We are the purchasing cooperative of 140 builders of natural swimming pools, which are kept clean without chlorine.
Our members want a corded, tracked pool cleaning robot to hire out and sell with their pools.

1. Volume: 5,000 a year for five years, at no more than €750 each ex works, tooling included.
2. Pools: up to 15 x 8 m and 5 m deep. The supply stands at the middle of a long side. Protection to IP68.
3. Power: our existing deck supply, 24 V DC and 180 W, with one signal wire for timer and remote.
4. Travel: at least 10 m/min over floor and walls up to the waterline. It must work its way sideways along the waterline.
5. Cleaning: scrub off biofilm in a strip at least 260 mm wide. Filter at least 10 m³/h and hold back silt of 60 µm.
6. Debris: hold 1.5 kg of wet leaves and silt. One person empties it from above, without tools.
7. Handling: at most 12 kg dry. Ready for use, it must stand in a locker 500 x 500 mm in plan and 520 mm high.
8. Abuse: people lift it out full of water, 220 N on the handle, and draw it in by the cable with 150 N.
9. Environment: it stands in the sun all season, and sand gets into everything that moves.
10. Service: our members change worn tracks and brushes with hand tools, without opening sealed electrics.
11. Hand cleaning: a suction hose must be able to reach the intake through the closed machine. Its adapter is bought later, to suit.
12. Tenderers should have machining, sheet metal work, plastics moulding, electronics assembly and a test tank, in house or close by, and regular suppliers of castings, rubber, extrusions, springs, motors and cable.

The designer's answer:

## What the pool asks for

Three cases set the sizes: holding on to a wall, keeping water out at 5 m (0.5 bar), and being lifted out full at 220 N.

On a wall only the water holds the robot. At 10.5 kg it weighs 103 N. If it displaces 10 litres, 98 N of that is carried and it sinks with 5 N. A pump that throws 17 m³/h (4.7 kg/s) out of the top at about 1.6 m/s presses it on with 4.7 x 1.6 = 7.5 N. Friction of about 0.67 then holds it with empty filters and the full 24 V, before any suction underneath. If the pump slows with the voltage, at 21.2 V it presses with 5.9 N and the robot needs 0.85; silt adds weight. Grip isn't shown yet, so the trim matters as much as the motors.

## Layout

| Choice | Taken | Rejected | Why |
|---|---|---|---|
| Drive | two tracks, one motor each | four wheels, four motors | two more shaft seals and motor bridges; a track also turns the brushes at both ends |
| Pump | one axial pump in the middle, a filter at each end | one filter, pump 90 mm off centre | the jet would put (171 + 90)/342 = 76% of its push on one end |
| Dry space | one box for three motors and board | a capsule for each | four covers and their cable entries to seal instead of one |
| Centre brush | geared from the tracks | its own motor | each half needs only 0.3 N m at 120 rpm, 3.8 W; that does not pay for a motor, seal and bridge |
| Access | two lids hinged at their lower edges | one top lid | the handle and outlet stand over the middle |

The end wheels are 342 mm apart and the brushes 78 mm across, so the robot is 420 mm long. Most side pieces serve the other side turned half round, so one mould makes both. The price aim decides that.

## Tracks and brushes

Each gearmotor gives 2.2 N m at 70 rpm. Its 24-tooth pulley moves the track by 24 x 7.07 mm a turn, which is 11.9 m/min. The 28-tooth end wheels turn the roller brushes at 60 rpm.

A 38-tooth wheel rides on the track's lower run. Its 57-tooth inner gear drives a 21-tooth pinion: 28/38 x 57/21 = 2, so the centre brush turns at 120 rpm. Its tips slip over the floor at about 8 m/min, those of the rollers at only 3.

The rollers leave 6 mm bare in the middle, 3 mm to each side, where their brackets stand. The centre brush's sleeves begin 8.2 mm from the middle of its own bracket, so a bracket in the middle of the robot would leave the same 6 mm unswept. It therefore stands 14 mm to the right, and the left sleeve runs 14 - 8.2 = 5.8 mm past the middle. Both sleeves are alike; only their cores differ, 135.5 and 163.5 mm long, which costs one more mould.

Estimated drag at one pulley is two roller halves at 1 N m, 2 x 60/70 = 1.7 N m, plus 0.3 x 120/70 = 0.5 N m for the centre brush. That uses all of the rated 2.2 N m. The 4.4 N m peak is left for grit.

There is no tensioner to clog. The polyurethane track is moulded 1.4% short, which gives about 50 N. At a pitch radius of 27 mm the slack side goes loose at 2 x 50 x 0.027 = 2.7 N m. Above that, a guard just over the lugs keeps the 2 mm teeth in the pulley.

Pulleys and idlers run on ball bearings with acetal races. Rollers run as plain acetal on 10 mm stainless axles, flushed by water. Nylon would swell there and seize.

## Pump and filters

A 90 W motor at 2,800 rpm gives 0.3 N m straight to a three-bladed impeller. Water enters two 112 x 20 mm intakes, passes four pleated 50 µm packs and leaves through the top.

The lids only lap the chassis walls, and suction draws them down. A rubber seal would need a strong latch. I estimate that a quarter of the water leaks past the filters, so about 13 m³/h is filtered with clean packs. That is why the pump is sized for 17 and not for 10.

## The dry box

The box has 4 mm walls, three pressure seals rated at 1 bar, and one flat gasket under 16 screws. Depth presses the cover shut.

The cover is the weak section: a 2.8 mm plate with ribs 5.1 mm high, which carry strips up to 36 mm wide over 82 mm. The moment is 0.05 x 36 x 82²/8 = 1,500 N mm. With a section modulus of about 36 mm³ at the rib's tip, that is 42 MPa. PBT with 30% glass breaks at about 130 MPa, so it carries a short dive; unfilled plastic would creep. Its own creep and ageing in water have yet to be worked out.

## Handle and cable

Each handle pin takes 110 N, about 16 mm from the root of its 12.3 mm core. The core's 7 mm bore leaves 166 mm³, so the stress is 11 MPa.

The pins bear inboard of the arms, so lifting splays the arms outward. A 50 mm tenon on the crossbar, inside each hollow arm, resists that.

Two floats keep the handle upright. It stands 13.5° askew so that its lift turns the robot on the wall and moves it along the waterline. Sprung locks let the user set the other diagonal.

The cable's strain relief sits in a fork under the spine. A pull presses the fork up against its bosses, and the screws only keep it from tilting.

## Materials and processes

At 5,000 a year, moulds pay for almost everything.

| Pieces | Material | Process and what it asks |
|---|---|---|
| Chassis | ABS, mostly covered from the sun | injection, four slides; drafted ribs |
| Saddles, spine, grille, strips, panels, lids, honeycombs, pulley covers, hatch, handle, floats | ASA, for sunlight | injection; mostly 2 to 3 mm walls, cored bosses |
| Pulleys, idlers, wheels, pinions, rings, centre bracket, latches, locks, bushes | acetal | injection; snap beads hold bearings and wheels |
| Roller tubes, centre cores | PVC | injection round long cores |
| Filter frames and panels | PP | injection |
| Motor box, cover | PBT-GF30 | injection; slides for the seal seats |
| Impeller, cable clamp | PA6-GF30 | injection |
| Tracks | TPU | injected as one loop |
| Brush sleeves, valves, flaps | EPDM | pressed |
| Strain relief | TPE | injected over the cable |
| Foam blocks | polystyrene foam | expanded in a mould |
| Gasket | NBR | die-cut |
| Axles; springs | stainless 316; 304 | sawn and turned; coiled |
| Board | FR4 | four layers, soldered |

Bought parts are the motors, shaft seals, bearings, filter packs, plug and socket, cable swivel, desiccant and fasteners.

## Power and leads

Pump and track motors draw 4.5 + 2 x 1.1 = 6.7 A, or 161 W. From the supply to a far corner is 11 m, plus 5 m down, so the cable is 18 m long. Its 1.5 mm² cores have 0.42 Ω there and back and lose 2.8 V. Thicker cores would drag on the robot. A swivel takes out the twist.

Inside the box each lead lies in a loop, so that the cover can be lowered and the plugs reached.

## Assembly and service

1. Fit the socket and motors in the box. Push each seal in over its shaft afterwards, so the motor cannot cut its lips.
2. Close the cover with board and gasket, then fit the impeller.
3. Hang the centre brush in the chassis, then screw in the motor unit.
4. Add saddles, spine, filters, lids and strips.
5. Fit idlers, rollers, axles, pulleys and tracks, then covers and side panels, and the handle last.

Four screws a side free the panel and pulley cover, and then the track comes off. With both tracks off, the axles draw out and free the rollers. The motor box stays shut.

## Check

| Need | Verdict |
|---|---|
| 1. Price | not costed; served by shared left and right moulds, the geared centre brush, one dry box and ABS inside |
| 2. Pool size, 5 m, IP68 | cable met, 18 m against 16 m; sealing and cover to be tested |
| 3. 24 V, 180 W, signal | met: 161 W at rated load, and the processor holds starts and jams under 7.5 A; third core for the signal |
| 4. Travel | 11.9 m/min at rated motor speed; speed at 21.2 V, wall grip and sideways travel to be tested |
| 5. Strip, filtering | strip met: 300 mm wide, with the centre brush over the rollers' 6 mm gap; 50 µm packs, but the leak carries silt past them; 13 m³/h estimated, to be tested |
| 6. Debris | about 2.5 litres of room, 1.5 kg to be tested; emptying without tools met, with the handle laid over the other lid |
| 7. Mass, locker | 10.5 kg without the floating cable, which may add up to 2.8 kg, so 12 kg with it isn't shown; locker met without it: about 440 x 420 mm, 457 mm high with the handle upright. The buyer must say whether the limits count the cable; if so, it must be lightened and its coil given room |
| 8. Lift, cable pull | pins 11 MPa; whole handle and cable hold to be tested |
| 9. Sun, sand | mostly ASA outside, flushed bearings; sun and sand to be tested |
| 10. Service | met for tracks, whole rollers and the centre brush, which comes out from below once its pinions are drawn; changing a brush sleeve on its roller to be tested |
| 11. Hose | hatch in the rear lid, about 44 mm wide; filters come out first; adapter to be tested |

These weak spots stay open:
- Some water passes the filters, and the chassis end walls give about 1 mm per kPa of suction, which adds to it. Stiffer walls and a soft lip under the lids must close the gap.
- The track motors have no rated torque to spare. They need softer brush fins or a stronger gearmotor.
- Wall grip depends on trim and on a clean track. It must be worked out with full filters, and more foam added if it falls short.
- The design needs 43 moulds, which only this volume carries. Their cost, spread over 25,000 robots, must be summed with the rest against €750 before release.

design.py (build123d, millimetres) builds the pieces and their assembly, and ends with product, the parts list, where each made piece names the folder of its shop programs. Its other words: bodies: what moves as one, the first standing still; joins: how the copies of a body hold; joints: a tree, each at 0 in the pose drawn; stops: copies that meet at the end of a range; couples: gears, screws, belts and cables; rolls: how it runs on the floor; springs: their two ends; cables: drawn only; order: each copy with the way it comes from, and how far; show: about six seconds of the product at work; along: threaded on before the wire is fixed; limbs: a latch, tab or flap that bends as part of its piece; yearly: how many are made in a year; spec: the ratings, loads, sizes and flows of such a product; drives: what moves each axis; tools: tool points with their payload. Part 1 of 3:

FILE: design.py
"""Tracked pool cleaner. X is across, Y is travel, Z is up. Side pieces are drawn as the right one, end pieces as the rear one."""

import functools
import math

from build123d import *


# Mouldings and screws
WALL, SKIN, DRAFT = 3, 2.5, 0.6
PILOT = {2.9: 2.3, 3.5: 2.8, 4.2: 3.4}  # cored holes for thread-forming screws
CLEAR = {2.9: 3.2, 3.5: 3.8, 4.2: 4.5}
PRESS, LAND = 0.06, 7  # interference of a centring seat on the diameter, and its straight length; a bead, shoulder or screw holds the part
BEAD, SEAL_GRIP, LEAD = 0.7, 0.3, 0.7  # height of a snap bead, interference on the rubber case of a seal, and width of a lead-in

# Running gear
WHEEL_Y, WHEEL_Z, WHEEL_R, WHEEL_TEETH = 171, 38, 30, 28
PULLEY_Z, PULLEY_R, PULLEY_TEETH, PULLEY_FLANGE = 134, 25.5, 24, 163.2
IDLER_Y, IDLER_Z, IDLER_R = 66, 118, 27
TRACK_IN, TRACK_OUT, BELT, LUG, LUGS = 166, 190, 3, 5, 46
TEETH_A_LUG, TOOTH = 3, 2
BELT_BITE, LUG_BITE, MESH_BITE = 1.4, 2.4, 1  # how far the unstretched track lies inside the toothed wheels, the idlers and the brush wheel
FLOOD_HOLES = 6, 12.5, 6  # count, radius and diameter, in each end of a roller
AXLE_D, AXLE_END, AXLE_BORE, AXLE_CHAMFER = 10, 203.5, 10.3, 0.8
BRUSH_END, BRUSH_R, FINS, FLAPS = 150, 39, 14, 5
TUBE_R, TUBE_BORE, TUBE_IN, TUBE_OUT, SEAT = 22, 19.5, 11, 163, 8
RING_R, RING_IN, DRUM_R, CAP_R, RIM_BORE = 28.5, 2.4, 34.5, 32.5, 24.8
IDLER_BEARING, IDLER_BEARING_X = (25, 47, 12), 172  # 6005 with plastic races, whose play takes up the scatter of a moulded seat
PULLEY_BEARING, PULLEY_BEARING_X = (20, 42, 12), 176  # 6004, likewise

# Central brush: 28 / 38 x 57 / 21 gives twice the rollers' speed
BRUSH_WHEEL_TEETH, BRUSH_WHEEL_R = 38, 41.4
MODULE, RING_TEETH, PINION_TEETH, GEAR_IN, GEAR_OUT = 1.25, 57, 21, 168, 176
BRUSH_WHEEL_Z = LUG + BELT + BRUSH_WHEEL_R - MESH_BITE  # it bellies the track's lower run, so that the track and the floor press the teeth home
CENTRE_Z = BRUSH_WHEEL_Z - MODULE * (RING_TEETH - PINION_TEETH) / 2
CENTRE_R, CENTRE_FINS, JOURNAL_D, HEXAGON, STUB_D = 27, 8, 18, 15, 12
CORE_IN, CORE_OUT, CORE_R = 6.2, 155.7, 11
BRACKET_Y, BRACKET_TOP, DOWEL_D, DOWEL_END = 17, 56, 6, 20
BRACKET_X = 14  # the bracket stands aside, so that the left sleeve sweeps the gap between the rollers' halves
BRACKET_SCREWS = [(BRACKET_X, -BRACKET_Y), (BRACKET_X, BRACKET_Y)]

# Chassis
TUB_X, TUB_Y, FLOOR_Z, TUB_TOP, TUNNEL_TOP = 159, 128, 12, 106, 58
ARM_X, ARM_FACE = 194, 198
POCKET = (45, 104, 60)  # inner end, divider, top
SADDLE_SCREWS, SADDLE_BOSS = [(-72, 69), (-17, 99), (17, 99), (72, 69)], 169
INTAKE_X, FILTER_Y, FILTER_Z = 65, 90, 21
VALVE_AT, VALVE_D = (-85, 84), 56
STRIP_X, STRIP_Y, STRIP_Z, STRIP_ROOT, STRIP_FOOT = 159, 185.5, 89, 137, 63
STRIP_SCREWS, STRIP_RIBS = [(x, 73) for x in (-125, -40, 40, 125)], (11, 32, 48, 82, 117, 133)
TUNNEL_VENTS, TROUGH = [(-12.5, 54), (12.5, 54)], (78, 22, 2)  # the trough round each intake: half length, half width, depth
HINGE_X, HINGE_Y, HINGE_Z, HINGE_D, HINGE_HALF = 110, 141.5, 96, 6, 6
LID_SEAT, LEDGE = 0.2, 4  # each lid laps the end wall and ledges of spine and saddles, and suction draws it down on them
SHELF_Z, SHELF_Y, WALL_RIB_X, BUTTRESS_X, WALL_RIB = 155, 158, 45, 142, 2.2  # the ribs that brace each end wall
BAY_X, BAY_Z, BAY_RISE = (63, 120), 166, 35  # the bay behind the hatch

# Motor unit
BOX_X, BOX_Y, BOX_Z, BOX_TOP, TOWER_HALF, TOWER_TOP, BOX_WALL = 143, 41, 76, 165, 38.5, 190, 4
SOCKET_AT, TURRET_D, PLUG_H = (110, 13), 46, 21
FLANGE_X, FLANGE_Y, COVER_Z, GASKET_Z = 153, 52, 71.6, 74.4
BOX_POSTS = [(x, y) for x in (-146, 146) for y in (-46, 46)]
SIDE_SCREWS = [(48 * k - 120, y) for k in range(6) for y in (-46.5, 46.5)]
END_SCREWS = [(x, y) for x in (-148.5, 148.5) for y in (-30.5, 30.5)]
COVER_SCREWS = SIDE_SCREWS + END_SCREWS
MOTOR_FACE, MOTOR_SPOT, SHAFT_D, SHAFT_END, END_FLOAT = 138, 143.4, 10, 171, 1
DRIVE_PILOT, PUMP_PILOT, PILOT_PLAY = (18, 2.8), (15, 3.5), 0.2  # spigots of the motors, each in a bore that one core pin forms with the seal's seat
CROSS_PIN_X, CROSS_PIN_D, CROSS_PIN_HALF = 167, 4, 12
MOTOR_SCREWS = [(y, z) for y in (-20, 20) for z in (-20, 20)]
PUMP_SCREWS = [(x, y) for x in (-17, 17) for y in (-17, 17)]
PUMP_FACE, PUMP_SHAFT_D, PUMP_FLAT, PUMP_END = TOWER_TOP - BOX_WALL, 8, 3, 226
DRIVE_SEAL, PUMP_SEAL, SEAL_WALL, SEAL_LEAD = (10, 22, 7), (8, 19, 7), 3, 1
SEAL_FLOOR = MOTOR_FACE + 3
IMPELLER_R, BLADES, BLADE_SWEEP, BLADE_LOW, BLADE_RISE, BLADE = 30.3, 3, 100, 211, 15, 2.4
BOARD_X, BOARD_Y, BOARD_Z, BOARD_T = 100, 32, 84, 1.6
BOARD_SCREWS = [(x, y) for x in (-95, 0, 95) for y in (-27.5, 27.5)]

# Saddles, spine and lids
SADDLE_X, SEAT_IN, SEAT_TOP = 162, 140, 233.5
SADDLE_EDGE = [(129, 109, 2), (95, 163, 22), (58, 165, 9), (52, SEAT_TOP, 12)]
PIVOT_Z, SKEW, PIN_D, SLOT_Y, SLOT_H = 207.5, 13.5, 16, 47.4, 16.5
LOCK_Y, LOCK_TRAVEL, LOCK_FOOT, BUTTON_Y = 24, 9, 193, 14
SPINE_BOLT_Y, SPINE_SKIRT, WING_Y, DUCT_R, DUCT_LOW = 34.5, 225.5, 52.2, 31, 206
LID_VENT_X, DUCT_VENT_TURN, TONGUE_Y = 62, 25, 49.5
SPINE_PLAN = [(145, 41, 0), (54, 41, 4), (43, 50, 4)]
CABLE_X, CABLE_D, CABLE_PAD, CABLE_LEAN, CABLE_HEADING = 63, 14, 256, 19, 139
GRILLE_R, GRILLE_LOW, GRILLE_SCREW_X = 33.8, 252.5, -60
TOES, TOE_HALF, TOE_REACH, TOE_TOP, TOE_PLAY = (-6.5, 6.5), 2.5, 3, 254.1, 0.1  # the grille's toes, opposite its screw
CLAMP_Y, CLAMP_Z, CLAMP_T, SHANK_D, NECK_D = 19, 238, 3.5, 26.4, 20  # the plug passes the shank's hole
LID_WALL, LIP_PLANE, COMB_Y, COMB_FLANGE = 2.8, 60.5, 153, 2  # the honeycomb's face is z = y - LIP_PLANE
CELL_PITCH, CELL_DEPTH, CELL_ROWS, CELL_COLUMNS = (19.5, 17), 6, 3, 15
HATCH_AT, HATCH_RISE, HATCH_TURN = (91.9, 132.2, 209.5), 39.7, 13.5  # the hose's hatch in the rear lid, over the intake
HATCH_HALF, HATCH_RIM, HATCH_TOP, HATCH_PIN, HATCH_PIN_D = 22, 8, 6, (-19.6, 2.2), 4.4
DETENT_ROOT, DETENT_X, DETENT_T, DETENT = -12.5, 4.5, 2.3, 0.5  # the finger at the hatch's free edge, its nib, and how far that catches
LATCH_Z, LATCH_TRAVEL, LATCH_SCREW, LATCH_END = 222.5, 6, (35, 72), 88
SPRING_D, SPRING_WIRE, SPRING_LENGTH, SPRING_FREE = 8, 0.7, 20, 25

# Lid skin at each x: how the inner face shifts along x and sinks, then foot, band edge, band root and the curve up to the spine as (y, z)
LID_FLOOR = [
    (0, 0, 1, [(196.5, 60), (193.5, 138), (187, 143), (176.5, 161), (158.5, 186), (139, 207), (120, 224), (98, 237.5), (72, 244.5), (25, 246)]),
    (43, -0.3, 1, [(195.5, 60), (192.5, 137), (186, 142), (175.5, 160), (157.5, 185.5), (138.5, 206.5), (119.5, 223.5), (97.5, 237), (72, 244), (25, 245.5)]),
]
LID_FACE = [
    (54, -0.3, 1, [(195, 60), (192, 136.5), (185.5, 141.5), (175, 160), (158, 187), (140, 209.5), (121, 229), (99, 245), (72, 252.5), (25, 255)]),
    (92, 0.1, 1, [(191, 60), (188, 134), (182, 139), (172.5, 156), (156, 181), (137, 205), (117, 227), (95, 243), (70, 250), (25, 252)]),
    (130, 0.6, 1, [(184.5, 60), (181.5, 130), (177, 135), (168.5, 150), (152, 173), (132, 198), (111, 222), (89, 238.5), (66, 244.5), (25, 247)]),
]
LID_CHEEK = [
    (141, 0.85, 0.6, [(173, 60), (167.5, 122), (163, 127.5), (155, 141), (140, 162), (122, 185), (102, 205), (82, 218), (61, 224), (25, 226)]),
    (151, 0.9, 0.6, [(162, 60), (153, 114), (148.5, 120), (141.5, 132), (129, 150), (113, 170), (96, 184), (78, 191), (60, 193), (25, 194)]),
    (158, 0.9, 0.6, [(154, 60), (141, 107), (137, 112.5), (130, 123), (120, 139), (108, 156), (94, 167), (78, 171), (59, 172), (25, 172.5)]),
    (162.5, 0.9, 0.6, [(149, 60), (129, 101), (125, 106.5), (118, 117), (109, 131), (100, 145), (89, 155), (76, 159), (58, 160), (25, 160.5)]),
]

# Side panel and pulley cover
PANEL_BACK, PANEL_RIM, PANEL_FACE, EAR_FACE = 194.5, 197, 206.5, 201
PANEL_EDGE = [(208, 8, 30), (209, 66, 27), (37, 93, 18), (31, 165, 29)]
PANEL_FLAT = [(187, 32, 6), (185, 51, 9), (22, 77, 32), (8, 145, 7.5)]
PANEL_EAR = [(18, 70, 1), (80, 70, 1), (80, 146, 14), (18, 108, 1)]
PANEL_SCREW, PANEL_SLOTS, SCREW_WELL = (131, 43.5), (-106.5, -35.5, 35.5, 106.5), 9.6
LOBE_R, SIDE_LOBE_R, COVER_LOW = 43, 33, 86

# Handle, in its own frame: X along the pivots, Z up the arms
ARM_IN, ARM_SEAM, ARM_HALF, ARM_TOP, ARM_SCREW, PIN_IN = 175, 192, 16.3, 168.5, 160, 151
PIN_COLLAR, PIN_CORE = 169.2, 12.4  # the bush's flange, and the pin in the bush
ARM_WALL, TENON_FACE, TENON_LOW, TENON_HALF, TENON_PLAY = 2.8, ARM_SEAM - 3.5, 118, 8, 0.1  # the crossbar's tenon in the hollow arm
COVER_FACE = [(201, -30, 0), (201, 62, 6), (204.5, 68, 6), (211, 260, 0)]
POD_IN, POD_WALL = 65, 68.5
POD = [(16, ARM_TOP, 4), (76.5, 226.5, 20), (53.5, 246, 3.5)]
POD_ROOM = [(15, 170.7, 2), (72.8, 226.4, 17.5), (53.8, 242.6, 1), (49.4, 237.4, 0), (47.7, 238.8, 0), (62, 256, 0)]
GRIP = [(15, 169.2, 9), (26, 204, 9)]
FLOAT = [(12, 181.5, 7), (63.5, 225, 12), (35, 244.5, 45)]
FLOAT_TOP, FLOAT_MID, FLOAT_HALF, FLOAT_WALL = 251, 139.5, 70.7, 2.2

# Filters
FILTER_X, FILTER_H, FILTER_FOOT, FILTER_LEAN, HOLD_DOWN_X = 132, 180, 26.5, 5.5, 126
FILTER_SILL, FILTER_PLAY = FILTER_FOOT + 5.8, 1.3  # half width of the floor, and room at each side
TABS, TAB_HALF = (-108, -54, 0, 54, 108), 9
CATCHES, CATCH_T, CATCH_NIB, CATCH_Y = (-84, 62), 1.8, 1.4, 7.5  # those of the two panels pass each other
PANEL_RIB, COLLAR = 9, 5
NIBS, NIB_Y = (-40, 0, 40), -17

SIDE = Plane.YZ  # sketches are (y, z), depth is x
END = Plane(origin=(0, 0, 0), x_dir=(-1, 0, 0), z_dir=(0, 1, 0))  # sketches are (-x, z), depth is y


# ---------------------------------------------------------------- features

def slope(degrees):
    return math.tan(math.radians(degrees))


def polar(r, degrees):
    return r * math.cos(math.radians(degrees)), r * math.sin(math.radians(degrees))


def rect(u0, u1, v0, v1, r=0):
    return [(u0, v0, r), (u1, v0, r), (u1, v1, r), (u0, v1, r)]


def centred(u, v, r=0):
    return rect(-u, u, -v, v, r)


def mirrored(half):
    """The corners of a right half, from the bottom up, and their mirror images."""
    return [*half, *((-u, *rest) for u, *rest in reversed(half) if u)]


def outline(corners, inset=0):
    """A closed outline through corners (u, v, radius), moved inward by inset."""
    spots = [Vector(c[0], c[1]) for c in corners]
    hand = math.copysign(1, sum(a.cross(b).Z for a, b in zip(spots, spots[1:] + spots[:1])))
    bends = []
    for k, corner in enumerate(corners):
        a, b = (spots[k] - spots[k - 1]).normalized(), (spots[(k + 1) % len(spots)] - spots[k]).normalized()
        turn = hand * math.atan2(a.cross(b).Z, a.dot(b))
        spot = spots[k] + Vector(-a.Y - b.Y, a.X + b.X) * (hand * inset / (1 + a.dot(b)))
        r = max(corner[2] - inset * math.copysign(1, turn), 0.3) if len(corner) > 2 and corner[2] else 0
        run = r * math.tan(abs(turn) / 2)
        bends.append((spot - a * run, spot + (b - a).normalized() * (r / math.cos(turn / 2) - r) if r else None, spot + b * run))
    edges = []
    for bend, following in zip(bends, bends[1:] + bends[:1]):
        if bend[1] is not None:
            edges.append(Edge.make_three_point_arc(*bend))
        edges.append(Edge.make_line(bend[2], following[0]))
    return Wire(edges)


def at_depth(wire, depth, plane=Plane.XY):
    return wire.moved(plane.location * Pos(0, 0, depth))


def prism(corners, start, end, draft=0, plane=Plane.XY, inset=0):
    """An outline extruded from depth start to end; with draft it narrows toward end."""
    first = at_depth(outline(corners, inset), start, plane)
    if not draft:
        return Solid.extrude(Face(first), plane.z_dir * (end - start))
    return Solid.make_loft([first, at_depth(outline(corners, inset + abs(end - start) * slope(draft)), end, plane)], ruled=True)


def peg(at, d, start, end, draft=0, plane=Plane.XY):
    """A round boss or core pin, d across at start."""
    foot = Plane(plane.from_local_coords((*at, start)), x_dir=plane.x_dir, z_dir=plane.z_dir * math.copysign(1, end - start))
    if not draft:
        return Solid.make_cylinder(d / 2, abs(end - start), foot)
    return Solid.make_cone(d / 2, d / 2 - abs(end - start) * slope(draft), abs(end - start), foot)


def pilot(at, screw, start, end, plane=Plane.XY):
    """The cored hole for a thread-forming screw."""
    return peg(at, PILOT[screw] + 0.1, start, end, DRAFT, plane)


def lead_in(at, d, mouth, way, plane=Plane.XY):
    """The chamfer at the mouth of a bore that runs on along way."""
    return peg(at, d + 2 * LEAD, mouth, mouth + way * 2 * LEAD, 35, plane)


def turned(profile):
    """A profile of (r, z, radius) revolved about Z."""
    return Solid.revolve(Face(at_depth(outline(profile), 0, Plane.XZ)), 360, Axis.Z)


def slab(x0, x1, y0, y1, z0, z1):
    return prism(rect(x0, x1, y0, y1), z0, z1)


def around(solid, count, first=0):
    return [solid.rotate(Axis.Z, first + 360 * k / count) for k in range(count)]


def both_ways(*solids):
    """Each solid, and its copy turned half round."""
    return [copy for solid in solids for copy in around(solid, 2)]


def join(*solids):
    add(list(solids))


def cut(*solids):
    add(list(solids), mode=Mode.SUBTRACT)


def round_end(solid, direction, radius):
    """The solid with the edges of its farthest face along direction rounded."""
    return solid.fillet(radius, solid.faces().sort_by(Axis((0, 0, 0), direction))[-1].edges())


def pulley_teeth(r, count):
    """The outline of a wheel for the track's inner teeth, with a groove at angle 0."""
    flank = [(r, -2), (r - TOOTH - 0.2, -1.6), (r - TOOTH - 0.2, 1.6), (r, 2)]
    return [polar(radius, 360 * k / count + math.degrees(across / radius)) for k in range(count) for radius, across in flank]


def involute(count, tip, root, play):
    """The face of a 20 degree gear with a tooth at angle 0; tip and root are in modules, play thins each tooth."""
    pitch = MODULE * count / 2
    base, outer, inner = pitch * math.cos(math.radians(20)), pitch + tip * MODULE, pitch - root * MODULE
    roll = lambda r: math.tan(math.acos(min(base / r, 1))) - math.acos(min(base / r, 1))
    half = lambda r: math.degrees((math.pi * MODULE / 2 - play) / (2 * pitch) + roll(pitch) - roll(r))
    edges, radii = [], (inner, pitch, outer)
    for k in range(count):
        middle = 360 * k / count
        rising, falling = [polar(r, middle - half(r)) for r in radii], [polar(r, middle + half(r)) for r in reversed(radii)]
        edges += [Edge.make_three_point_arc(*rising), Edge.make_line(rising[-1], falling[0]), Edge.make_three_point_arc(*falling)]
        edges.append(Edge.make_line(falling[-1], polar(inner, middle + 360 / count - half(inner))))
    return Face(Wire(edges))


def d_shape(d, flat, start, end):
    """A shaft with one flat."""
    return peg((0, 0), d, start, end).cut(slab(flat, d, -d, d, min(start, end) - 1, max(start, end) + 1))


def d_bore(d, flat, start, end):
    """A bore for a shaft with one flat: it tapers up to a land that grips."""
    sections = [d_shape(d + 2 * play, flat + play, z, z + 1).faces().sort_by(Axis.Z)[0].outer_wire() for play, z in ((0.35, start), (0.2, end - LAND - 0.5), (-PRESS / 2, end - LAND))]
    return Solid.make_loft(sections, ruled=True).fuse(d_shape(d - PRESS, flat - PRESS / 2, end - LAND, end))


def bearing_seat(bearing, start, end):
    """The profile of a seat from its shoulder outward, with the bead that snaps over the bearing."""
    seat, face = (bearing[1] - PRESS) / 2, start + bearing[2]
    return [(seat, start), (seat, start + LAND), (seat + 0.2, face - 0.1), (seat - BEAD, face + 0.8), (seat + 0.4, end)]


def hexagon(across):
    return [polar(across / math.sqrt(3), 60 * k) for k in range(6)]


# ---------------------------------------------------------------- chassis

TUNNEL = mirrored([(33, 5, 0), (30, TUNNEL_TOP, 20)])
INTAKE = rect(INTAKE_X - 56, INTAKE_X + 56, FILTER_Y - 10, FILTER_Y + 10, 2)


def trough(grow=0):
    """The shallow recess round an intake, or the floor that lies grow above it."""
    half_x, half_y, depth = TROUGH
    return prism(rect(INTAKE_X - half_x, INTAKE_X + half_x, FILTER_Y - half_y, FILTER_Y + half_y, 6), FLOOR_Z + grow, FLOOR_Z + depth + grow, 55, inset=-grow / 2)


def tunnel_vents():
    """They let the air out of the central brush's tunnel."""
    return [peg(at, 6, TUB_X, TUB_X - 5, 1, SIDE) for at in TUNNEL_VENTS]


def over_bay_floor(sink):
    near, far = TUB_Y - 6, TUB_Y + 40
    return prism([(near, BAY_Z - sink), (far, BAY_Z - sink + (far - near) * slope(BAY_RISE)), (far, 300), (near, 300)], 0, TUB_X, plane=SIDE)


def bay_room(grow=0):
    """The way from the hose's hatch through the rear wall. For the hose the filters come out and an adapter joins it to the intake; both are accessories, and are left out."""
    return prism(rect(*BAY_X, TUB_Y - 10, TUB_Y + 45), BAY_Z - 10, 310, -DRAFT, inset=-grow) & over_bay_floor(grow)


def make_chassis():
    pocket_in, divider, pocket_top = POCKET
    floor_top = FLOOR_Z + WALL
    with BuildPart() as chassis:
        # tub; the lids shut on its end walls, so that the pump draws through the filters and not through the honeycombs
        under_lid = lid_dome(LID_WALL + LID_SEAT)
        end_wall = prism(rect(0.3 - TUB_X, TUB_X - 0.3, TUB_Y - 4.2, TUB_Y + 10), TUB_TOP - 1, 230, 0.5) & slab(-200, 200, 0, TUB_Y, 0, 250)
        bay = prism(rect(-BAY_X[1] - 3.3, -BAY_X[0] + 3.3, 150, 240), TUB_Y - 1, TUB_Y + 39, DRAFT, END) & over_bay_floor(3.6)
        join(prism(centred(TUB_X, TUB_Y), FLOOR_Z, TUB_TOP), *both_ways(end_wall & under_lid), bay & under_lid)
        cut(bay_room())
        room = prism(centred(TUB_X - 3.5, TUB_Y - 4, 3), floor_top, 230, -0.5)
        cut(room.cut(prism(TUNNEL, -TUB_X, TUB_X, plane=SIDE, inset=-WALL)))
        cut(prism(TUNNEL, -TUB_X, TUB_X, plane=SIDE) & prism(centred(TUB_X - 2.8, 50), FLOOR_Z - 1, 70, DRAFT))
        # intakes, cradles that take each filter one way round only, and posts of the motor box
        cradle = prism([(FILTER_Y + u, z) for u, z in mirrored([(FILTER_SILL + 0.6, FILTER_Z), (FILTER_SILL + 4.5, FILTER_Z + 10)])], -TUB_X, TUB_X, plane=SIDE)
        rests = [prism(rect(x - 1.3, x + 1.3, FILTER_Y - FILTER_SILL - 6.5, TUB_Y - 2), floor_top, FILTER_Z + 9, DRAFT).cut(cradle) for x in (-HOLD_DOWN_X, -25, HOLD_DOWN_X)]
        edge = FILTER_X + FILTER_PLAY
        funnel = prism([(edge, floor_top), (edge + 0.2, 30), (edge + 6, 46), (edge + 9, 46), (edge + 10, floor_top)], -TUB_Y, TUB_Y, plane=Plane.XZ)
        guides = [prism(rect(edge - 1, edge + 11, y - 1.2, y + 1.2), floor_top, 46, DRAFT) & funnel for y in (FILTER_Y - 14, FILTER_Y + 14)]
        join(*both_ways(trough(WALL), prism(INTAKE, floor_top, FILTER_Z, 1, inset=-2.6), *rests, *guides, *[guide.mirror(Plane.YZ) for guide in guides]))
        join(*[peg(at, 15, floor_top, 58, 1.5) for at in BOX_POSTS], *[peg(at, 9.5, 57, COVER_Z, 1) for at in BOX_POSTS])
        cut(*both_ways(trough(), prism(INTAKE, FLOOR_Z, FILTER_Z + 1, 1)), *[peg(at, 9.6, FLOOR_Z, 55, 1.5) for at in BOX_POSTS], *[pilot(at, 4.2, COVER_Z, 57) for at in BOX_POSTS])
        drains = [peg((VALVE_AT[0] + u, VALVE_AT[1] + v), 12, FLOOR_Z, floor_top) for u, v in (polar(17, 60 * k) for k in range(6))]
        cut(*both_ways(peg(VALVE_AT, 6, FLOOR_Z, floor_top), *drains))
        # bosses of the central brush's bracket, screwed from below
        for at in BRACKET_SCREWS:
            join(peg(at, 8.4, TUNNEL_TOP, BRACKET_TOP, 1), peg(at, 8.4, TUNNEL_TOP, COVER_Z - 2, 1))
            cut(pilot(at, 3.5, BRACKET_TOP, COVER_Z - 4))
        # foam pocket and end arm at each corner
        corner = prism(rect(pocket_in, divider + 2, FLOOR_Z, pocket_top, 4), TUB_X, ARM_X - 2, DRAFT, SIDE)
        pillar = prism(rect(divider, TUB_Y + 5, FLOOR_Z, pocket_top), TUB_X, ARM_X - 2, DRAFT, SIDE).fuse(prism(rect(divider + 0.4, TUB_Y + 5, 21.6, pocket_top - 0.4), ARM_X - 3, ARM_FACE, DRAFT, SIDE))
        plate = prism([(TUB_Y, 22, 0), (WHEEL_Y + 13, 25, 12), (WHEEL_Y + 13, 51, 12), (TUB_Y, 56, 0)], ARM_X - 1, ARM_FACE, plane=SIDE)
        plate &= prism([(ARM_X, TUB_Y), (ARM_FACE + 1, TUB_Y), (ARM_FACE + 1, 190), (ARM_X + 0.6, 190)], 0, 80)
        corner = corner.fuse(pillar & slab(0, 250, 0, TUB_Y, 0, 100), plate, peg((WHEEL_Y, WHEEL_Z), AXLE_D + 6, ARM_FACE - 1, ARM_FACE + 3, 1, SIDE))
        screw_y, screw_z = PANEL_SCREW
        corner = corner.fuse(prism(rect(TUB_Y - 1, screw_y + 4.4, screw_z - 4.4, screw_z + 4.4), 181, ARM_X + 1, plane=SIDE) & prism(rect(-ARM_X - 2, -181, screw_z - 4.3, screw_z + 4.3), TUB_Y - 1, TUB_Y + 9, 3, END))
        corner = corner.cut(
            prism(rect(pocket_in + 2.8, divider - 0.5, FLOOR_Z + 2.8, pocket_top - 2.8, 2), TUB_X, ARM_FACE, -DRAFT, SIDE),
            prism(rect(divider + 2.7, TUB_Y - 3.2, 24.5, pocket_top - 3, 2), TUB_X, ARM_FACE + 1, -DRAFT, SIDE),
            prism(rect(divider + 2.7, TUB_Y - 3.2, FLOOR_Z + 2.8, 21.5), TUB_X, ARM_FACE + 1, -DRAFT, SIDE),
            peg((WHEEL_Y, WHEEL_Z), AXLE_D + 0.1, ARM_X - 1, ARM_FACE + 4, 0, SIDE), lead_in((WHEEL_Y, WHEEL_Z), AXLE_D + 0.1, ARM_FACE + 3, -1, SIDE), pilot(PANEL_SCREW, 4.2, ARM_FACE, 183, SIDE))
        join(*both_ways(corner, corner.mirror(Plane.XZ)))
        # stub of the brush wheel, bush of the pinion and bosses for the saddle
        stub = [peg((0, BRUSH_WHEEL_Z), 15.4, TUB_X, GEAR_OUT - 0.2, DRAFT, SIDE), peg((0, BRUSH_WHEEL_Z), STUB_D, GEAR_OUT - 1, 199, 0.5, SIDE)]
        join(*both_ways(*stub, peg((0, CENTRE_Z), 24, TUB_X, GEAR_IN - 1, 1, SIDE), *[peg(at, 9.4, TUB_X, SADDLE_BOSS, 1, SIDE) for at in SADDLE_SCREWS]))
        holes = [pilot(at, 4.2, SADDLE_BOSS, TUB_X - 5, SIDE) for at in SADDLE_SCREWS]
        cut(*both_ways(peg((0, BRUSH_WHEEL_Z), 7.6, 199, TUB_X + 1, 0.5, SIDE), peg((0, CENTRE_Z), JOURNAL_D + 0.4, GEAR_IN, TUB_X - 5, 0, SIDE), lead_in((0, CENTRE_Z), JOURNAL_D + 0.4, GEAR_IN - 1, -1, SIDE), *holes, *tunnel_vents()))
        # hinge lugs, the strip's bosses and ledges, and the rollers' centre bracket at each end
        lugs = [prism(rect(x + side * (HINGE_HALF - 3), x + side * HINGE_HALF, HINGE_Z - 8, HINGE_Z + 8), TUB_Y, HINGE_Y + 3, DRAFT, END) for x in (-HINGE_X, HINGE_X) for side in (-1, 1)]
        bosses = [peg(at, 8, TUB_Y, STRIP_ROOT, 1, END) for at in STRIP_SCREWS]
        ledges = [prism(rect(-148, 148, 79, 81.4), TUB_Y, STRIP_ROOT - 0.2, 1, END), *[prism(rect(side * 9, side * 148, STRIP_FOOT, STRIP_FOOT + 2.4), TUB_Y, STRIP_ROOT, 1, END) for side in (-1, 1)]]
        bracket = prism(rect(-2.25, 2.25, 14, 64), TUB_Y, WHEEL_Y + 10, 0.5, END) & prism([(TUB_Y, 16, 0), (WHEEL_Y + 9, WHEEL_Z - 11, 6), (WHEEL_Y + 9, WHEEL_Z + 11, 6), (TUB_Y, 62, 0)], -3, 3, plane=SIDE)
        join(*both_ways(*lugs, *bosses, *ledges, bracket))
        hinge_slot = prism(rect(HINGE_Y - 3.2, 160, HINGE_Z - 3.2, HINGE_Z + 3.2, 3.1), -TUB_X, TUB_X, plane=SIDE)
        axle_slot = prism(rect(WHEEL_Y - AXLE_D / 2, 200, WHEEL_Z - AXLE_D / 2, WHEEL_Z + AXLE_D / 2, AXLE_D / 2 - 0.1), -5, 5, plane=SIDE, inset=-0.1)
        cut(*both_ways(hinge_slot, axle_slot, *[pilot(at, 3.5, STRIP_ROOT, TUB_Y - 5, END) for at in STRIP_SCREWS]))
        # a shelf, two ribs and two buttresses hold each end wall up to its lid against the suction
        half = WALL_RIB / 2
        shelf = prism(rect(-TUB_X, TUB_X, SHELF_Z - half, SHELF_Z + half), TUB_Y - 1, SHELF_Y, DRAFT, END) & prism(mirrored([(BUTTRESS_X + 2, TUB_Y - 1), (BUTTRESS_X - 20, SHELF_Y)]), TUB_TOP, 200)
        rib = prism([(TUB_Y - 1, 80), (STRIP_ROOT - 1, 80), (STRIP_ROOT - 1, 86), (TUB_Y + 20, 110), (TUB_Y + 20, SHELF_Z + 5), (TUB_Y - 1, 208)], -TUB_X, TUB_X, plane=SIDE)
        ribs = [prism(rect(x - half, x + half, 70, 220), TUB_Y - 1, SHELF_Y, DRAFT, END) & rib for x in (-WALL_RIB_X, WALL_RIB_X)]
        buttress = prism([(TUB_Y - 1, floor_top), (TUB_Y - 34, floor_top), (TUB_Y - 32, TUB_TOP), (TUB_Y - 10, SHELF_Z + 2), (TUB_Y - 1, SHELF_Z + 2)], -TUB_X, TUB_X, plane=SIDE)
        buttresses = [prism(rect(x - 1.9, x + 1.9, 0, TUB_Y + 5), floor_top, SHELF_Z + 3, 0.5) & buttress for x in (-BUTTRESS_X, BUTTRESS_X)]
        join(*both_ways(shelf, *ribs, *buttresses))
    return chassis.part


def make_foam_block():
    pocket_in, divider, pocket_top = POCKET
    with BuildPart() as block:
        join(round_end(prism(rect(pocket_in + 2.6, divider - 0.3, FLOOR_Z + 2.6, pocket_top - 2.6, 3), TUB_X, ARM_X, 1, SIDE), (1, 0, 0), 2))
    return block.part


def make_drain_valve():
    with BuildPart() as valve:
        join(turned([(0, -2.4), (VALVE_D / 2 - 8, -2), (VALVE_D / 2, -1), (VALVE_D / 2, 0), (3, 0), (3, WALL), (3.7, WALL), (2, WALL + 4), (0, WALL + 4)]))
    return valve.part


def strip_top(y):
    return 81.4 + (STRIP_Z - 81.4) * (y - STRIP_ROOT) / (STRIP_Y - STRIP_ROOT)


def strip_roof(sink):
    return prism([(130, 60), (190, 60), (190, strip_top(190) - sink), (130, strip_top(130) - sink)], -175, 175, plane=SIDE)


STRIP_LOW = 79
STRIP_ROOM = mirrored([(170, STRIP_ROOT + SKIN), (170, 157), (STRIP_X - SKIN, 158), (STRIP_X - SKIN, STRIP_Y - SKIN)])


def make_strip():
    plan = mirrored([(148, STRIP_ROOT, 0), (148, 153, 0), (STRIP_X, 156, 0), (STRIP_X, STRIP_Y, 1.5)])
    with BuildPart() as strip:
        join(prism(plan, STRIP_LOW, 92, DRAFT) & strip_roof(0), prism([(STRIP_ROOT, STRIP_FOOT), (STRIP_ROOT + SKIN - 0.09, STRIP_FOOT), (STRIP_ROOT + SKIN + 0.06, 80), (STRIP_ROOT, 80)], -148, 148, plane=SIDE))
        cut(prism(STRIP_ROOM, STRIP_LOW - 1, 92, DRAFT) & strip_roof(SKIN))
        # gussets over the brush carry the open lid to the flange's foot, which is notched for the rollers' bracket
        gusset = prism([(STRIP_ROOT + 1, STRIP_FOOT), (STRIP_ROOT + 2.6, STRIP_FOOT), (143, 68), (150, 74), (160, 78.5), (STRIP_Y - 2, 82), (STRIP_Y - 2, 92), (STRIP_ROOT + 1, 92)], -STRIP_X, STRIP_X, plane=SIDE) & strip_roof(SKIN / 2)
        join(*[prism(rect(side * x - 1, side * x + 1, STRIP_ROOT, STRIP_Y), 88, STRIP_FOOT - 1, DRAFT) & gusset for x in STRIP_RIBS for side in (-1, 1)])
        cut(prism(rect(-7, 7, STRIP_ROOT - 1, STRIP_ROOT + 4), STRIP_FOOT, STRIP_FOOT + 6, 2))
        # end cheeks, and braced fingers that shut the hinge slots
        cheek = [(158.5, 80.5, 0), (158.5, 76, 2), (STRIP_Y - 1, 75.2, 3), (STRIP_Y - 1, 80.5, 0)]
        join(*[prism(cheek, side * (STRIP_X - SKIN + 0.1), side * (STRIP_X - 0.1), plane=SIDE) for side in (-1, 1)])
        for x in (-HINGE_X, HINGE_X):
            join(prism(rect(x - HINGE_HALF + 0.2, x + HINGE_HALF - 0.2, HINGE_Y + 3.15, HINGE_Y + 6.2), strip_top(HINGE_Y) - 0.5, HINGE_Z + 3, DRAFT))
            join(prism(rect(x - 1.2, x + 1.2, STRIP_ROOT + 0.5, HINGE_Y + 4), strip_top(STRIP_ROOT) - 0.5, HINGE_Z - 3.6, DRAFT))
        cut(*[peg(at, CLEAR[3.5], STRIP_ROOT, STRIP_ROOT + SKIN + 0.1, 0, END) for at in STRIP_SCREWS])
    return strip.part


# ---------------------------------------------------------------- saddles, locks and spine

SADDLE = mirrored([(121, 61, 3), (121, 101, 2), *SADDLE_EDGE])
SLOT = rect(-SLOT_Y, SLOT_Y, PIVOT_Z - SLOT_H / 2, PIVOT_Z + SLOT_H / 2, SLOT_H / 2 - 0.1)
IDLERS = [(-IDLER_Y, IDLER_Z), (IDLER_Y, IDLER_Z)]
POST_TOP = IDLER_BEARING_X + IDLER_BEARING[2]
SPRING_X, SPRING_FOOT = 152, LOCK_FOOT - SPRING_LENGTH
LOCK_BACK, POST_STEP, SPIGOT_D = SEAT_IN + 0.1, 2.5, 9.4
POCKET_RIBS = [21.5 + 4.7 * k for k in range(6)]


def saddle_trim():
    """What lies behind the edge of the saddle's rim."""
    back = SADDLE_X - WALL
    return prism([(-130, 30), (-back, 30), (-back, 124), (-151, 130), (-151, 165), (-SEAT_IN + 1, 200), (-130, 200)], -160, 160, plane=END)


def under_cheeks(depth):
    """What lies depth under the seat of the lids' cheeks, along both edges of a saddle."""
    rear = prism(SADDLE, SEAT_IN + 0.5 - depth, SADDLE_X, plane=SIDE, inset=-LEDGE - 0.5) & slab(130, SADDLE_X + 1, 40, 123, 130, 205) & lid_dome(LID_WALL + LID_SEAT + depth)
    return [rear, rear.mirror(Plane.XZ)]


def make_saddle():
    back = SADDLE_X - WALL
    with BuildPart() as saddle:
        # face, with a rim that is deep round the handle's seat
        join(round_end(prism(SADDLE, SEAT_IN, SADDLE_X, 1, SIDE, inset=-0.4), (1, 0, 0), 1.5))
        cut(prism(SADDLE, SEAT_IN, back, 1, SIDE, inset=SKIN - 0.4))
        cut(saddle_trim())
        # ledges that the lids' cheeks lap
        join(*[ledge.cut(prism(SADDLE, SEAT_IN, SADDLE_X, plane=SIDE, inset=1)) for ledge in under_cheeks(0)])
        cut(*under_cheeks(SKIN))
        # sunken ends of the handle's slot, guides of the lock and the spring's seat, which also wall the windows off from the pump
        collar = prism(SLOT, back, SEAT_IN, DRAFT, SIDE, inset=-2.4).cut(slab(130, 170, -LOCK_Y - 0.3, LOCK_Y + 0.3, 150, 250))
        guides = [prism(rect(y - 1.2, y + 1.2, SPRING_FOOT - 1, 198), back, SEAT_IN + 0.1, DRAFT, SIDE) for y in (-LOCK_Y - 1.5, LOCK_Y + 1.5)]
        webs = [prism(rect(side * (SLOT_Y + 1), side * (SLOT_Y + 5.5), PIVOT_Z - 1.2, PIVOT_Z + 1.2), back, SEAT_IN + 0.1, DRAFT, SIDE) for side in (-1, 1)]
        channel = [prism(rect(y - 1, y + 1, SPRING_FOOT - 1, SPRING_FOOT + 9), back, 146, DRAFT, SIDE) for y in (-5.3, 5.3)]
        join(*collar.solids(), *guides, *webs, *channel, prism(rect(-LOCK_Y - 2.7, LOCK_Y + 2.7, SPRING_FOOT - 2.6, SPRING_FOOT + 0.07), back, SEAT_IN + 0.1, DRAFT, SIDE))
        # the slot's roof runs on in front of the lock, and two cheeks hang it from the rim
        clear = LOCK_BACK + SKIN + 0.3
        join(prism(rect(-LOCK_Y - 2, LOCK_Y + 2, PIVOT_Z + SLOT_H / 2 - 0.5, SEAT_TOP - 13.7), back, clear, DRAFT, SIDE))
        join(*[prism(rect(side * (BUTTON_Y + 0.4), side * (BUTTON_Y + 3), SEAT_TOP - 15, SEAT_TOP - 1), back, clear, DRAFT, SIDE) for side in (-1, 1)])
        cut(prism(SLOT, SADDLE_X, SADDLE_X - 1, 42, SIDE, inset=-0.8), prism(SLOT, SADDLE_X, SEAT_IN + SKIN, 0.5, SIDE), *[peg((y, PIVOT_Z), 4.4, SEAT_IN, SEAT_IN + 3, 0, SIDE) for y in (-SPINE_BOLT_Y, SPINE_BOLT_Y)])
        # button window, ribbed pockets and two square windows
        cut(prism(rect(-BUTTON_Y - 0.4, BUTTON_Y + 0.4, SEAT_TOP - 13.5, 240), SEAT_IN - 1, SADDLE_X + 1, plane=SIDE))
        cut(*[prism([(side * 17.2, 220, 0), (side * 49.5, 220, 0.8), (side * 49, 230.8, 8.5), (side * 17.2, 230.8, 0)], back, SADDLE_X, plane=SIDE) for side in (-1, 1)])
        within_rim = prism(SADDLE, clear, SADDLE_X - 1.5, plane=SIDE, inset=1).cut(prism(SLOT, SEAT_IN, SADDLE_X, plane=SIDE, inset=-1.5))
        join(*[prism(rect(side * y - 0.8, side * y + 0.8, PIVOT_Z, SEAT_TOP), SADDLE_X - 1.5, clear, 0.5, SIDE) & within_rim for y in POCKET_RIBS for side in (-1, 1)])
        cut(*[prism(rect(y - 2.7, y + 2.7, 178.3, 183.7), back, SADDLE_X, plane=SIDE) for y in (-21.3, 21.3)])
        # idler posts with spigots that centre the pulley cover, and cups over the chassis bosses
        for at in IDLERS:
            join(peg(at, 30, SADDLE_X, IDLER_BEARING_X, 1, SIDE), peg(at, IDLER_BEARING[0], IDLER_BEARING_X, POST_TOP - POST_STEP, DRAFT, SIDE), peg(at, SPIGOT_D, POST_TOP - POST_STEP, POST_TOP, 2, SIDE))
            hollow = peg(at, 24.4, back, IDLER_BEARING_X - 2.8, 1, SIDE).fuse(peg(at, 19.8, back, POST_TOP - POST_STEP - 2.8, 1, SIDE))
            cut(hollow.cut(peg(at, 9.4, POST_TOP, 168, 1, SIDE)), pilot(at, 4.2, POST_TOP, 170, SIDE))
        join(*[peg(at, 15, SADDLE_X, SADDLE_BOSS + SKIN, 1, SIDE) for at in SADDLE_SCREWS])
        cut(*[peg(at, 9.9, back, SADDLE_BOSS, 1, SIDE) for at in SADDLE_SCREWS], *[peg(at, CLEAR[4.2], SADDLE_BOSS, SADDLE_BOSS + SKIN, 0, SIDE) for at in SADDLE_SCREWS])
        # a socket that centres the saddle on the boss of the drive seal, slotted to flush out grit, and the vent of the pulley cover
        boss, mouth = DRIVE_SEAL[1] + 2 * SEAL_WALL + 0.2, SEAL_FLOOR + 3
        join(peg((0, PULLEY_Z), boss + 4.6, back, mouth, 0.5, SIDE))
        cut(peg((0, PULLEY_Z), boss, mouth, back, 0.5, SIDE), lead_in((0, PULLEY_Z), boss, mouth, 1, SIDE), prism(rect(-4, 4, PULLEY_Z - 20, PULLEY_Z + 20), mouth, back, 1, SIDE))
        cut(peg((0, PULLEY_Z), SHAFT_D + 2, back, SADDLE_X, 0, SIDE), peg((0, SPRING_FOOT - 6), 4, back, SADDLE_X, 0, SIDE))
    return saddle.part


LOCK_TEETH = mirrored([(22.5, LOCK_FOOT, 1), (22.5, PIVOT_Z - 0.5, 1), (10, PIVOT_Z - 0.5, 1), (9, PIVOT_Z - SLOT_H / 2, 6)])


def make_lock():
    face = LOCK_BACK + SKIN
    with BuildPart() as lock:
        join(prism(mirrored([(LOCK_Y, LOCK_FOOT - 8, 1), (LOCK_Y, SEAT_TOP - SKIN + 0.3, 0), (BUTTON_Y, SEAT_TOP - SKIN + 0.3, 0), (BUTTON_Y, SEAT_TOP + 1.5, 0)]), LOCK_BACK, face, plane=SIDE))
        join(prism(LOCK_TEETH, face, SADDLE_X - WALL - 0.3, 0.5, SIDE, inset=-0.07), prism(rect(-BUTTON_Y, BUTTON_Y, SEAT_TOP - 2.5, SEAT_TOP + 1.5, 1), face, SADDLE_X - 0.5, DRAFT, SIDE))
        join(prism(rect(-BUTTON_Y + 1, BUTTON_Y - 1, SEAT_TOP - 4.5, SEAT_TOP - 2), face, SADDLE_X - 1.5, 0.5, SIDE) & slab(130, 170, -1.2, 1.2, 200, 250))
        # in the middle setting the pin's end bears on a pad, which keeps the handle from sliding along its pivots
        pad = rect(-9.6, 9.6, PIVOT_Z - SLOT_H / 2 - 0.5, PIVOT_Z + SLOT_H / 2 - 0.5, 1)
        join(prism(pad, face, PIN_IN - 0.6, DRAFT, SIDE))
        cut(prism(LOCK_TEETH, LOCK_BACK, SADDLE_X - 5.5, 0.5, SIDE, inset=2), prism(pad, LOCK_BACK, PIN_IN - 3, DRAFT, SIDE, inset=2.4))
    return lock.part


def make_spring():
    with BuildPart() as spring:
        with BuildSketch():
            Circle(SPRING_D / 2)
            Circle(SPRING_D / 2 - SPRING_WIRE, mode=Mode.SUBTRACT)
        extrude(amount=SPRING_LENGTH)
    return spring.part


SPINE_OUTLINE = mirrored([(x, -y, r) for x, y, r in reversed(SPINE_PLAN)] + SPINE_PLAN)
GRILLE_TONGUE = rect(GRILLE_SCREW_X - 12, -20, -18, 18, 7)


def crown(sink=0, low=150):
    """All that lies under the spine's arched top."""
    return prism(mirrored([(SEAT_IN, low, 0), (SEAT_IN, SEAT_TOP + 0.5, 3.5), (129, 247, 8), (0, 266, 760)]), -70, 70, plane=END, inset=sink)


def scoops(sink=0):
    """The finger scoops in front of the latches."""
    section = lambda x, lift: at_depth(outline([(33, 260 + lift - sink), (56, 242 + lift - sink), (56, 280), (33, 280)]), x, SIDE)
    return both_ways(Solid.make_loft([section(-56, 12), section(-43, 0), section(43, 0), section(56, 12)], ruled=True))


def shoulders(depth):
    """The wider foot of the spine, on which the lids' upper edges lie, or what lies depth under its skin."""
    plan = prism(SPINE_OUTLINE, SPINE_SKIRT, 260, DRAFT, inset=depth - LEDGE) & prism(centred(SEAT_IN - 1 - 0.8 * depth, 70), SPINE_SKIRT, 260, 1)
    return both_ways(plan & lid_dome(LID_WALL + LID_SEAT + depth))


def vents():
    """Notches from above: air passes from under the lids into the spine, and from there into the duct."""
    lids = [prism(rect(x - 5, x + 5, SPINE_PLAN[0][1] + 0.4, 48), 260, 245.5, 1) for x in (-LID_VENT_X, LID_VENT_X)]
    return both_ways(*lids, prism(rect(DUCT_R - 1, GRILLE_R, -2.4, 2.4), 260, 247, 1).rotate(Axis.Z, DUCT_VENT_TURN))


def toe_notches():
    """Notches from above in the grille's bed, through which its toes reach under the spine's skin."""
    low = GRILLE_LOW - 2
    within = turned([(0, low), (GRILLE_R, low), (GRILLE_R + 0.2, TOE_TOP + TOE_PLAY), (GRILLE_R + 0.2, 256), (0, 256)])
    return [prism(rect(DUCT_R - 3, GRILLE_R + 1, y - TOE_HALF - 0.4, y + TOE_HALF + 0.4), 256, low, 1) & within for y in TOES]


def nut_trap(y):
    """A channel on the end wall, open below, that grips a nut by its flats."""
    low, face = PIVOT_Z - 6.5, SEAT_IN - WALL
    trap = prism(rect(face - 7, face + 1, y - 5.1, y + 5.1), low, 250, -0.5) & crown(WALL / 2)
    stop = prism(rect(face - 3, face + 1, y - 0.6, y + 0.6), PIVOT_Z + 4.1, 250, -0.5)
    return trap.cut(prism(rect(face - 5.3, face + 0.2, y - 3.53, y + 3.53), low, 250, 0.5).cut(stop), prism(rect(face - 9, face - 4, y - 2.4, y + 2.4), low, 250, 0.5))

def make_spine():
    clamp_screws = [(CABLE_X, -CLAMP_Y), (CABLE_X, CLAMP_Y)]
    with BuildPart() as spine:
        join(prism(SPINE_OUTLINE, SPINE_SKIRT, 260, DRAFT) & crown())
        cut(*scoops())
        join(*shoulders(0))
        # hollow, with pads under the grille and the bosses left standing
        pads = [peg((0, 0), 2 * GRILLE_R + 5, 260, 251, 1), prism(GRILLE_TONGUE, 260, 240, 1, inset=-2.6).cut(crown(WALL + SKIN))]
        bosses = [peg((GRILLE_SCREW_X, 0), 16.4, 260, 245.5, 1), peg((GRILLE_SCREW_X, 0), 8, 246, 235, 1), *[peg(at, 8.4, 260, CLAMP_Z, 1) for at in clamp_screws]]
        room = prism(SPINE_OUTLINE, SPINE_SKIRT, 260, DRAFT, inset=SKIN) & crown(WALL) & prism(centred(SEAT_IN - WALL, 70), SPINE_SKIRT, 260, 1)
        cut(*shoulders(SKIN))
        cut(room.cut(*scoops(3.6), *pads, *bosses, peg((CABLE_X, 0), SHANK_D + 6, 260, 246, 1)))
        join(peg((0, 0), 2 * DUCT_R + 6.6, 252, DUCT_LOW, 0.8), peg((CABLE_X, 0), 34, CABLE_PAD - 3, CABLE_PAD, 1))
        # end walls, which also shut the locks in
        wall = prism(mirrored([(28, 170, 3), (31, 190, 4), (WING_Y - 0.4, 201, 4), (WING_Y, SPINE_SKIRT, 0)]), SEAT_IN - WALL, SEAT_IN, plane=SIDE) & prism(rect(SEAT_IN - WALL, 150, -60, 60), SPINE_SKIRT, 169, 0.5)
        join(*both_ways(wall, prism(rect(SEAT_IN - WALL, 150, -WING_Y, WING_Y), SPINE_SKIRT, 250, DRAFT) & crown()))
        join(*both_ways(nut_trap(-SPINE_BOLT_Y), nut_trap(SPINE_BOLT_Y)))
        cut(*both_ways(*[peg((y, PIVOT_Z), 4.4, SEAT_IN - 4, SEAT_IN, 0, SIDE) for y in (-SPINE_BOLT_Y, SPINE_BOLT_Y)]))
        # four legs straddle the pump's tower and centre the duct on it
        foot = prism([(DUCT_R + 1, 256), (DUCT_R + 1, DUCT_LOW), (TOWER_HALF - 0.25, TOWER_TOP + 1), (TOWER_HALF - 0.15, TOWER_TOP - 6), (TOWER_HALF + 0.8, TOWER_TOP - 8), (46, TOWER_TOP - 8), (46, 256)], -3, 3, plane=Plane.XZ)
        leg = prism(rect(DUCT_R, 45, -1.55, 1.55), 256, TOWER_TOP - 9, 0.5) & foot
        join(*[(copy & crown(WALL - 0.3)).cut(*scoops(1.8)) for copy in around(leg, 4)])
        cut(*vents(), *both_ways(prism(rect(GRILLE_R - 0.6, 39, -2.4, 2.4), DUCT_LOW, 253, 0.5).rotate(Axis.Z, DUCT_VENT_TURN)))
        # duct, the grille's bed and the cable's hole
        bed = peg((0, 0), 2 * GRILLE_R + 0.4, 245, 262).fuse(prism(GRILLE_TONGUE, 245, 262, inset=-0.2)).cut(crown(SKIN))
        cut(bed, peg((0, 0), 2 * DUCT_R + 0.9, DUCT_LOW, 260, 0.5), peg((GRILLE_SCREW_X, 0), 11.6, 260, 248, 1), pilot((GRILLE_SCREW_X, 0), 3.5, 249, 236))
        cut(peg((CABLE_X, 0), SHANK_D + 0.4, 245, 260, 0.5), *[pilot(at, 3.5, CLAMP_Z, 251) for at in clamp_screws])
        # pockets for the grille's toes
        pockets = [prism(rect(DUCT_R - 3, GRILLE_R + TOE_REACH + 2, y - TOE_HALF - 0.8, y + TOE_HALF + 0.8), DUCT_LOW, TOE_TOP + TOE_PLAY, 0.5) for y in TOES]
        cut(*toe_notches(), *[pocket.cut(peg((0, 0), 2 * GRILLE_R - 1.2, DUCT_LOW, 256, -0.5)) for pocket in pockets])
    return spine.part


def make_grille():
    with BuildPart() as grille:
        join((peg((0, 0), 2 * GRILLE_R, 245, 262).fuse(prism(GRILLE_TONGUE, 245, 262)) & crown()).cut(crown(SKIN)))
        join(peg((GRILLE_SCREW_X, 0), 11, 253.5, 248, 1))
        cut(peg((0, 0), 2 * DUCT_R - 3, 245, 262), peg((GRILLE_SCREW_X, 0), 7.4, 260, 250, 0.5), peg((GRILLE_SCREW_X, 0), CLEAR[3.5], 247, 251))
        rings = [turned([(r - 1.1, GRILLE_LOW), (r + 1.1, GRILLE_LOW), (r + 0.9, 259), (r - 0.9, 259)]) for r in (7, 14.5, 22)]
        join(peg((0, 0), 4.4, GRILLE_LOW, 259, 2), *around(prism(rect(0, 7.5, -1, 1), GRILLE_LOW, 258.5, 2), 4))
        join(*rings, turned([(28.5, GRILLE_LOW), (30.5, GRILLE_LOW), (30.7, 258), (28.7, 259)]), *around(prism(rect(7, 29.6, -1.1, 1.1), GRILLE_LOW, 258, 2), 8))
        # two toes hook under the spine and hold the far edge down against the jet
        heel, tip = GRILLE_R - 2, GRILLE_R + TOE_REACH
        hook = turned([(heel + 0.1, GRILLE_LOW), (tip, GRILLE_LOW), (tip, TOE_TOP - 0.4), (tip - 0.8, TOE_TOP), (GRILLE_R, TOE_TOP), (GRILLE_R, 256), (heel, 256)])
        join(*[hook & slab(0, 40, y - TOE_HALF, y + TOE_HALF, 250, 260) for y in TOES])
    return grille.part


RELIEF_LENGTH, RELIEF_TAIL = 48, 28
NECK = [(-20, -NECK_D / 2, 0), (NECK_D / 2, -NECK_D / 2, NECK_D / 2 - 0.1), (NECK_D / 2, NECK_D / 2, NECK_D / 2 - 0.1), (-20, NECK_D / 2, 0)]


def relief_axis():
    """The leaning part of the strain relief, which leans toward its own +X."""
    return Plane(origin=(0, 0, 2), x_dir=(math.cos(math.radians(CABLE_LEAN)), 0, -math.sin(math.radians(CABLE_LEAN))), z_dir=(math.sin(math.radians(CABLE_LEAN)), 0, math.cos(math.radians(CABLE_LEAN))))


def cable_end(over=0):
    """The cable's jacket within the strain relief, running on by over at each end."""
    return peg((0, 0), CABLE_D, -RELIEF_TAIL - over, 3).fuse(peg((0, 0), CABLE_D, -1, RELIEF_LENGTH + over, 0, relief_axis()))


def make_strain_relief():  # moulded over the cable, to whose jacket it fuses
    lean, groove, r = relief_axis(), (CLAMP_Z - CABLE_PAD, CLAMP_Z - CABLE_PAD - CLAMP_T), SHANK_D / 2
    with BuildPart() as relief:
        join(turned([(0, -RELIEF_TAIL), (r - 2, -RELIEF_TAIL), (r, 2 - RELIEF_TAIL), (r, 0), (16, 0), (16, 3.5, 1.5), (0, 3.5)]), peg((0, 0), 24, 0, RELIEF_LENGTH, 1.2, lean).cut(slab(-20, 20, -20, 20, -10, 1)))
        cut(cable_end())
        # the clamp's groove, and two that core the shank
        cut(prism(centred(15, 15), *groove).cut(prism(NECK, *groove)).rotate(Axis.Z, -CABLE_HEADING))
        cut(*[turned(rect(CABLE_D / 2 + 2, 15, z - 5, z)) for z in (-3, -10.5)])
        for k in range(6):
            gaps = [rect(2.2, 15, -15, 15), rect(-15, -2.2, -15, 15)] if k % 2 else [rect(-15, 15, 2.2, 15), rect(-15, 15, -15, -2.2)]
            cut(*[prism(gap, 8 + 5.4 * k, 10.8 + 5.4 * k, plane=lean) for gap in gaps])
    return relief.part


def make_cable_clamp():  # a fork in the strain relief's groove, which takes the pull of the cable
    with BuildPart() as clamp:
        join(prism([(-10, -CLAMP_Y - 6, 4), (6, -CLAMP_Y - 6, 4), (20, -8, 6), (20, 8, 6), (6, CLAMP_Y + 6, 4), (-10, CLAMP_Y + 6, 4)], 0, -CLAMP_T, 2))
        cut(prism(NECK, 0, -CLAMP_T, -1), *[peg((0, y), CLEAR[3.5] + 0.1, 0, -CLAMP_T, -1) for y in (-CLAMP_Y, CLAMP_Y)])
    return clamp.part


# ---------------------------------------------------------------- lids

def lid_section(row, side, depth):
    """One section of the lid's skin, or of the face that lies depth under it."""
    x, shift, sink, points = row
    spots = [Vector(0, y, z) for y, z in points]
    ways = [(b - a).normalized() for a, b in zip(spots, spots[1:])]
    spots = [p + Vector(0, -a.Z - b.Z, a.Y + b.Y) * (sink * depth / (1 + a.dot(b))) for p, a, b in zip(spots, ways[:1] + ways, ways + ways[-1:])]
    spots[0], spots[-1] = spots[0] - Vector(0, 0, depth), spots[-1] - Vector(0, depth, 0)
    spots.append(Vector(0, spots[-1].Y, spots[0].Z))
    tilt = slope(1) * (row is LID_CHEEK[-1])
    spots = [Vector(side * (x - shift * depth - tilt * (p.Z - 80)), p.Y, p.Z) for p in spots]
    curve = Edge.make_spline(spots[2:-1], parameters=[0, 0.7, 1.8, 3, 4.1, 5.2, 6.2, 8])
    return Wire([Edge.make_line(*spots[:2]), Edge.make_line(*spots[1:3]), curve, Edge.make_line(*spots[-2:]), Edge.make_line(spots[-1], spots[0])])


@functools.cache
def lid_dome(depth):
    """The solid under the lid's skin: recess, its two ramps, the faces and the cheeks meet in creases."""
    patches = [[(LID_FLOOR[1], -1), (LID_FLOOR[0], 1), (LID_FLOOR[1], 1)]]
    patches += [[(row, side) for row in rows] for side in (-1, 1) for rows in ([LID_FLOOR[1], LID_FACE[0]], LID_FACE, [LID_FACE[-1], *LID_CHEEK])]
    faces = [Face(lid_section(LID_CHEEK[-1], side, depth)) for side in (-1, 1)]
    for patch in patches:
        faces += Shell.make_loft([lid_section(row, side, depth) for row, side in patch]).faces()
    return Solid(Shell(faces)).fix()


COMB = Plane(origin=(0, COMB_Y, COMB_Y - LIP_PLANE), x_dir=(-1, 0, 0), z_dir=(0, 1, -1))
LATCH_WINDOW = rect(-27, 27, 63.5, LATCH_END + LATCH_TRAVEL + 0.5, 4)


def lid_trims():
    """What lies beyond the lid's edges: under the honeycomb's plane, the saddles and the spine."""
    seam = 0.9
    return [prism(centred(400, 400), -COMB_FLANGE, 400, plane=COMB),
            prism([(-100, 0, 0), (138, 0, 0), (137, 76, 0), (129.5, 86, 6), *SADDLE_EDGE[:3], (51.5, 240, 0), (-100, 240, 0)], -400, 400, plane=SIDE, inset=-seam).cut(slab(-136, 136, 30, 300, 60, 300)),
            prism(SPINE_OUTLINE, 200, 270, inset=-0.5)]


@functools.cache
def lid_shell():
    x, y = LATCH_SCREW
    with BuildPart() as lid:
        join(lid_dome(0))
        # hollow; left standing are the latch's posts, the collar that its plate shuts, its spring's pocket and two tubes that hold the filter down
        posts = [peg((u, y), 7.3, 250, LATCH_Z - 0.3, 0.5) for u in (-x, x)] + [prism(rect(u - 6.5, u + 6.5, y - 1, y + 1), 250, LATCH_Z + 3, 0.5) for u in (-x, x)]
        seat = LATCH_END + SPRING_LENGTH
        pocket = [prism(rect(-6.5, 6.5, seat - 0.1, seat + 2.2), 236, LATCH_Z - 4, 0.5), *[prism(rect(u - 1, u + 1, seat - 7, seat + 1), 236, LATCH_Z - 4, 0.5) for u in (-5.4, 5.4)]]
        collar = prism(LATCH_WINDOW, 250, LATCH_Z + 3, 0.5, inset=-2)
        foot = FILTER_Z + FILTER_H + 0.4
        tubes = [peg(at, 12.4, 245, foot, 0.5).cut(peg(at, 8.8, foot, 245, 0.5)) for at in ((-HOLD_DOWN_X, FILTER_Y - 4), (HOLD_DOWN_X, FILTER_Y - 4))]
        cut(lid_dome(LID_WALL).cut(*posts, *pocket, collar, *tubes))
        cut(*lid_trims())
        cut(prism(LATCH_WINDOW, LATCH_Z + 2, 260, 0.5), prism(rect(-4.6, 4.6, LATCH_END, seat - 8), LATCH_Z, LATCH_Z + 5.8, 1), *[pilot((u, y), 3.5, LATCH_Z - 1, LATCH_Z + 16) for u in (-x, x)])
    return lid.part


def make_lid():
    with BuildPart() as lid:
        join(lid_shell())
    return lid.part


HATCH = Plane(Pos(*HATCH_AT) * Rot(0, 0, 180 - HATCH_TURN) * Rot(90 - HATCH_RISE, 0, 0))  # Y runs up the lid, Z out of it
HATCH_OPENING = mirrored([(HATCH_HALF, -HATCH_HALF, 0.5), (HATCH_HALF, HATCH_HALF, 9)])
HATCH_PEGS = [(-HATCH_HALF - HATCH_RIM / 2, 0), (HATCH_HALF + HATCH_RIM / 2, 0)]
HATCH_OUTLINE = centred(HATCH_HALF + HATCH_RIM, HATCH_HALF + HATCH_RIM, 14)
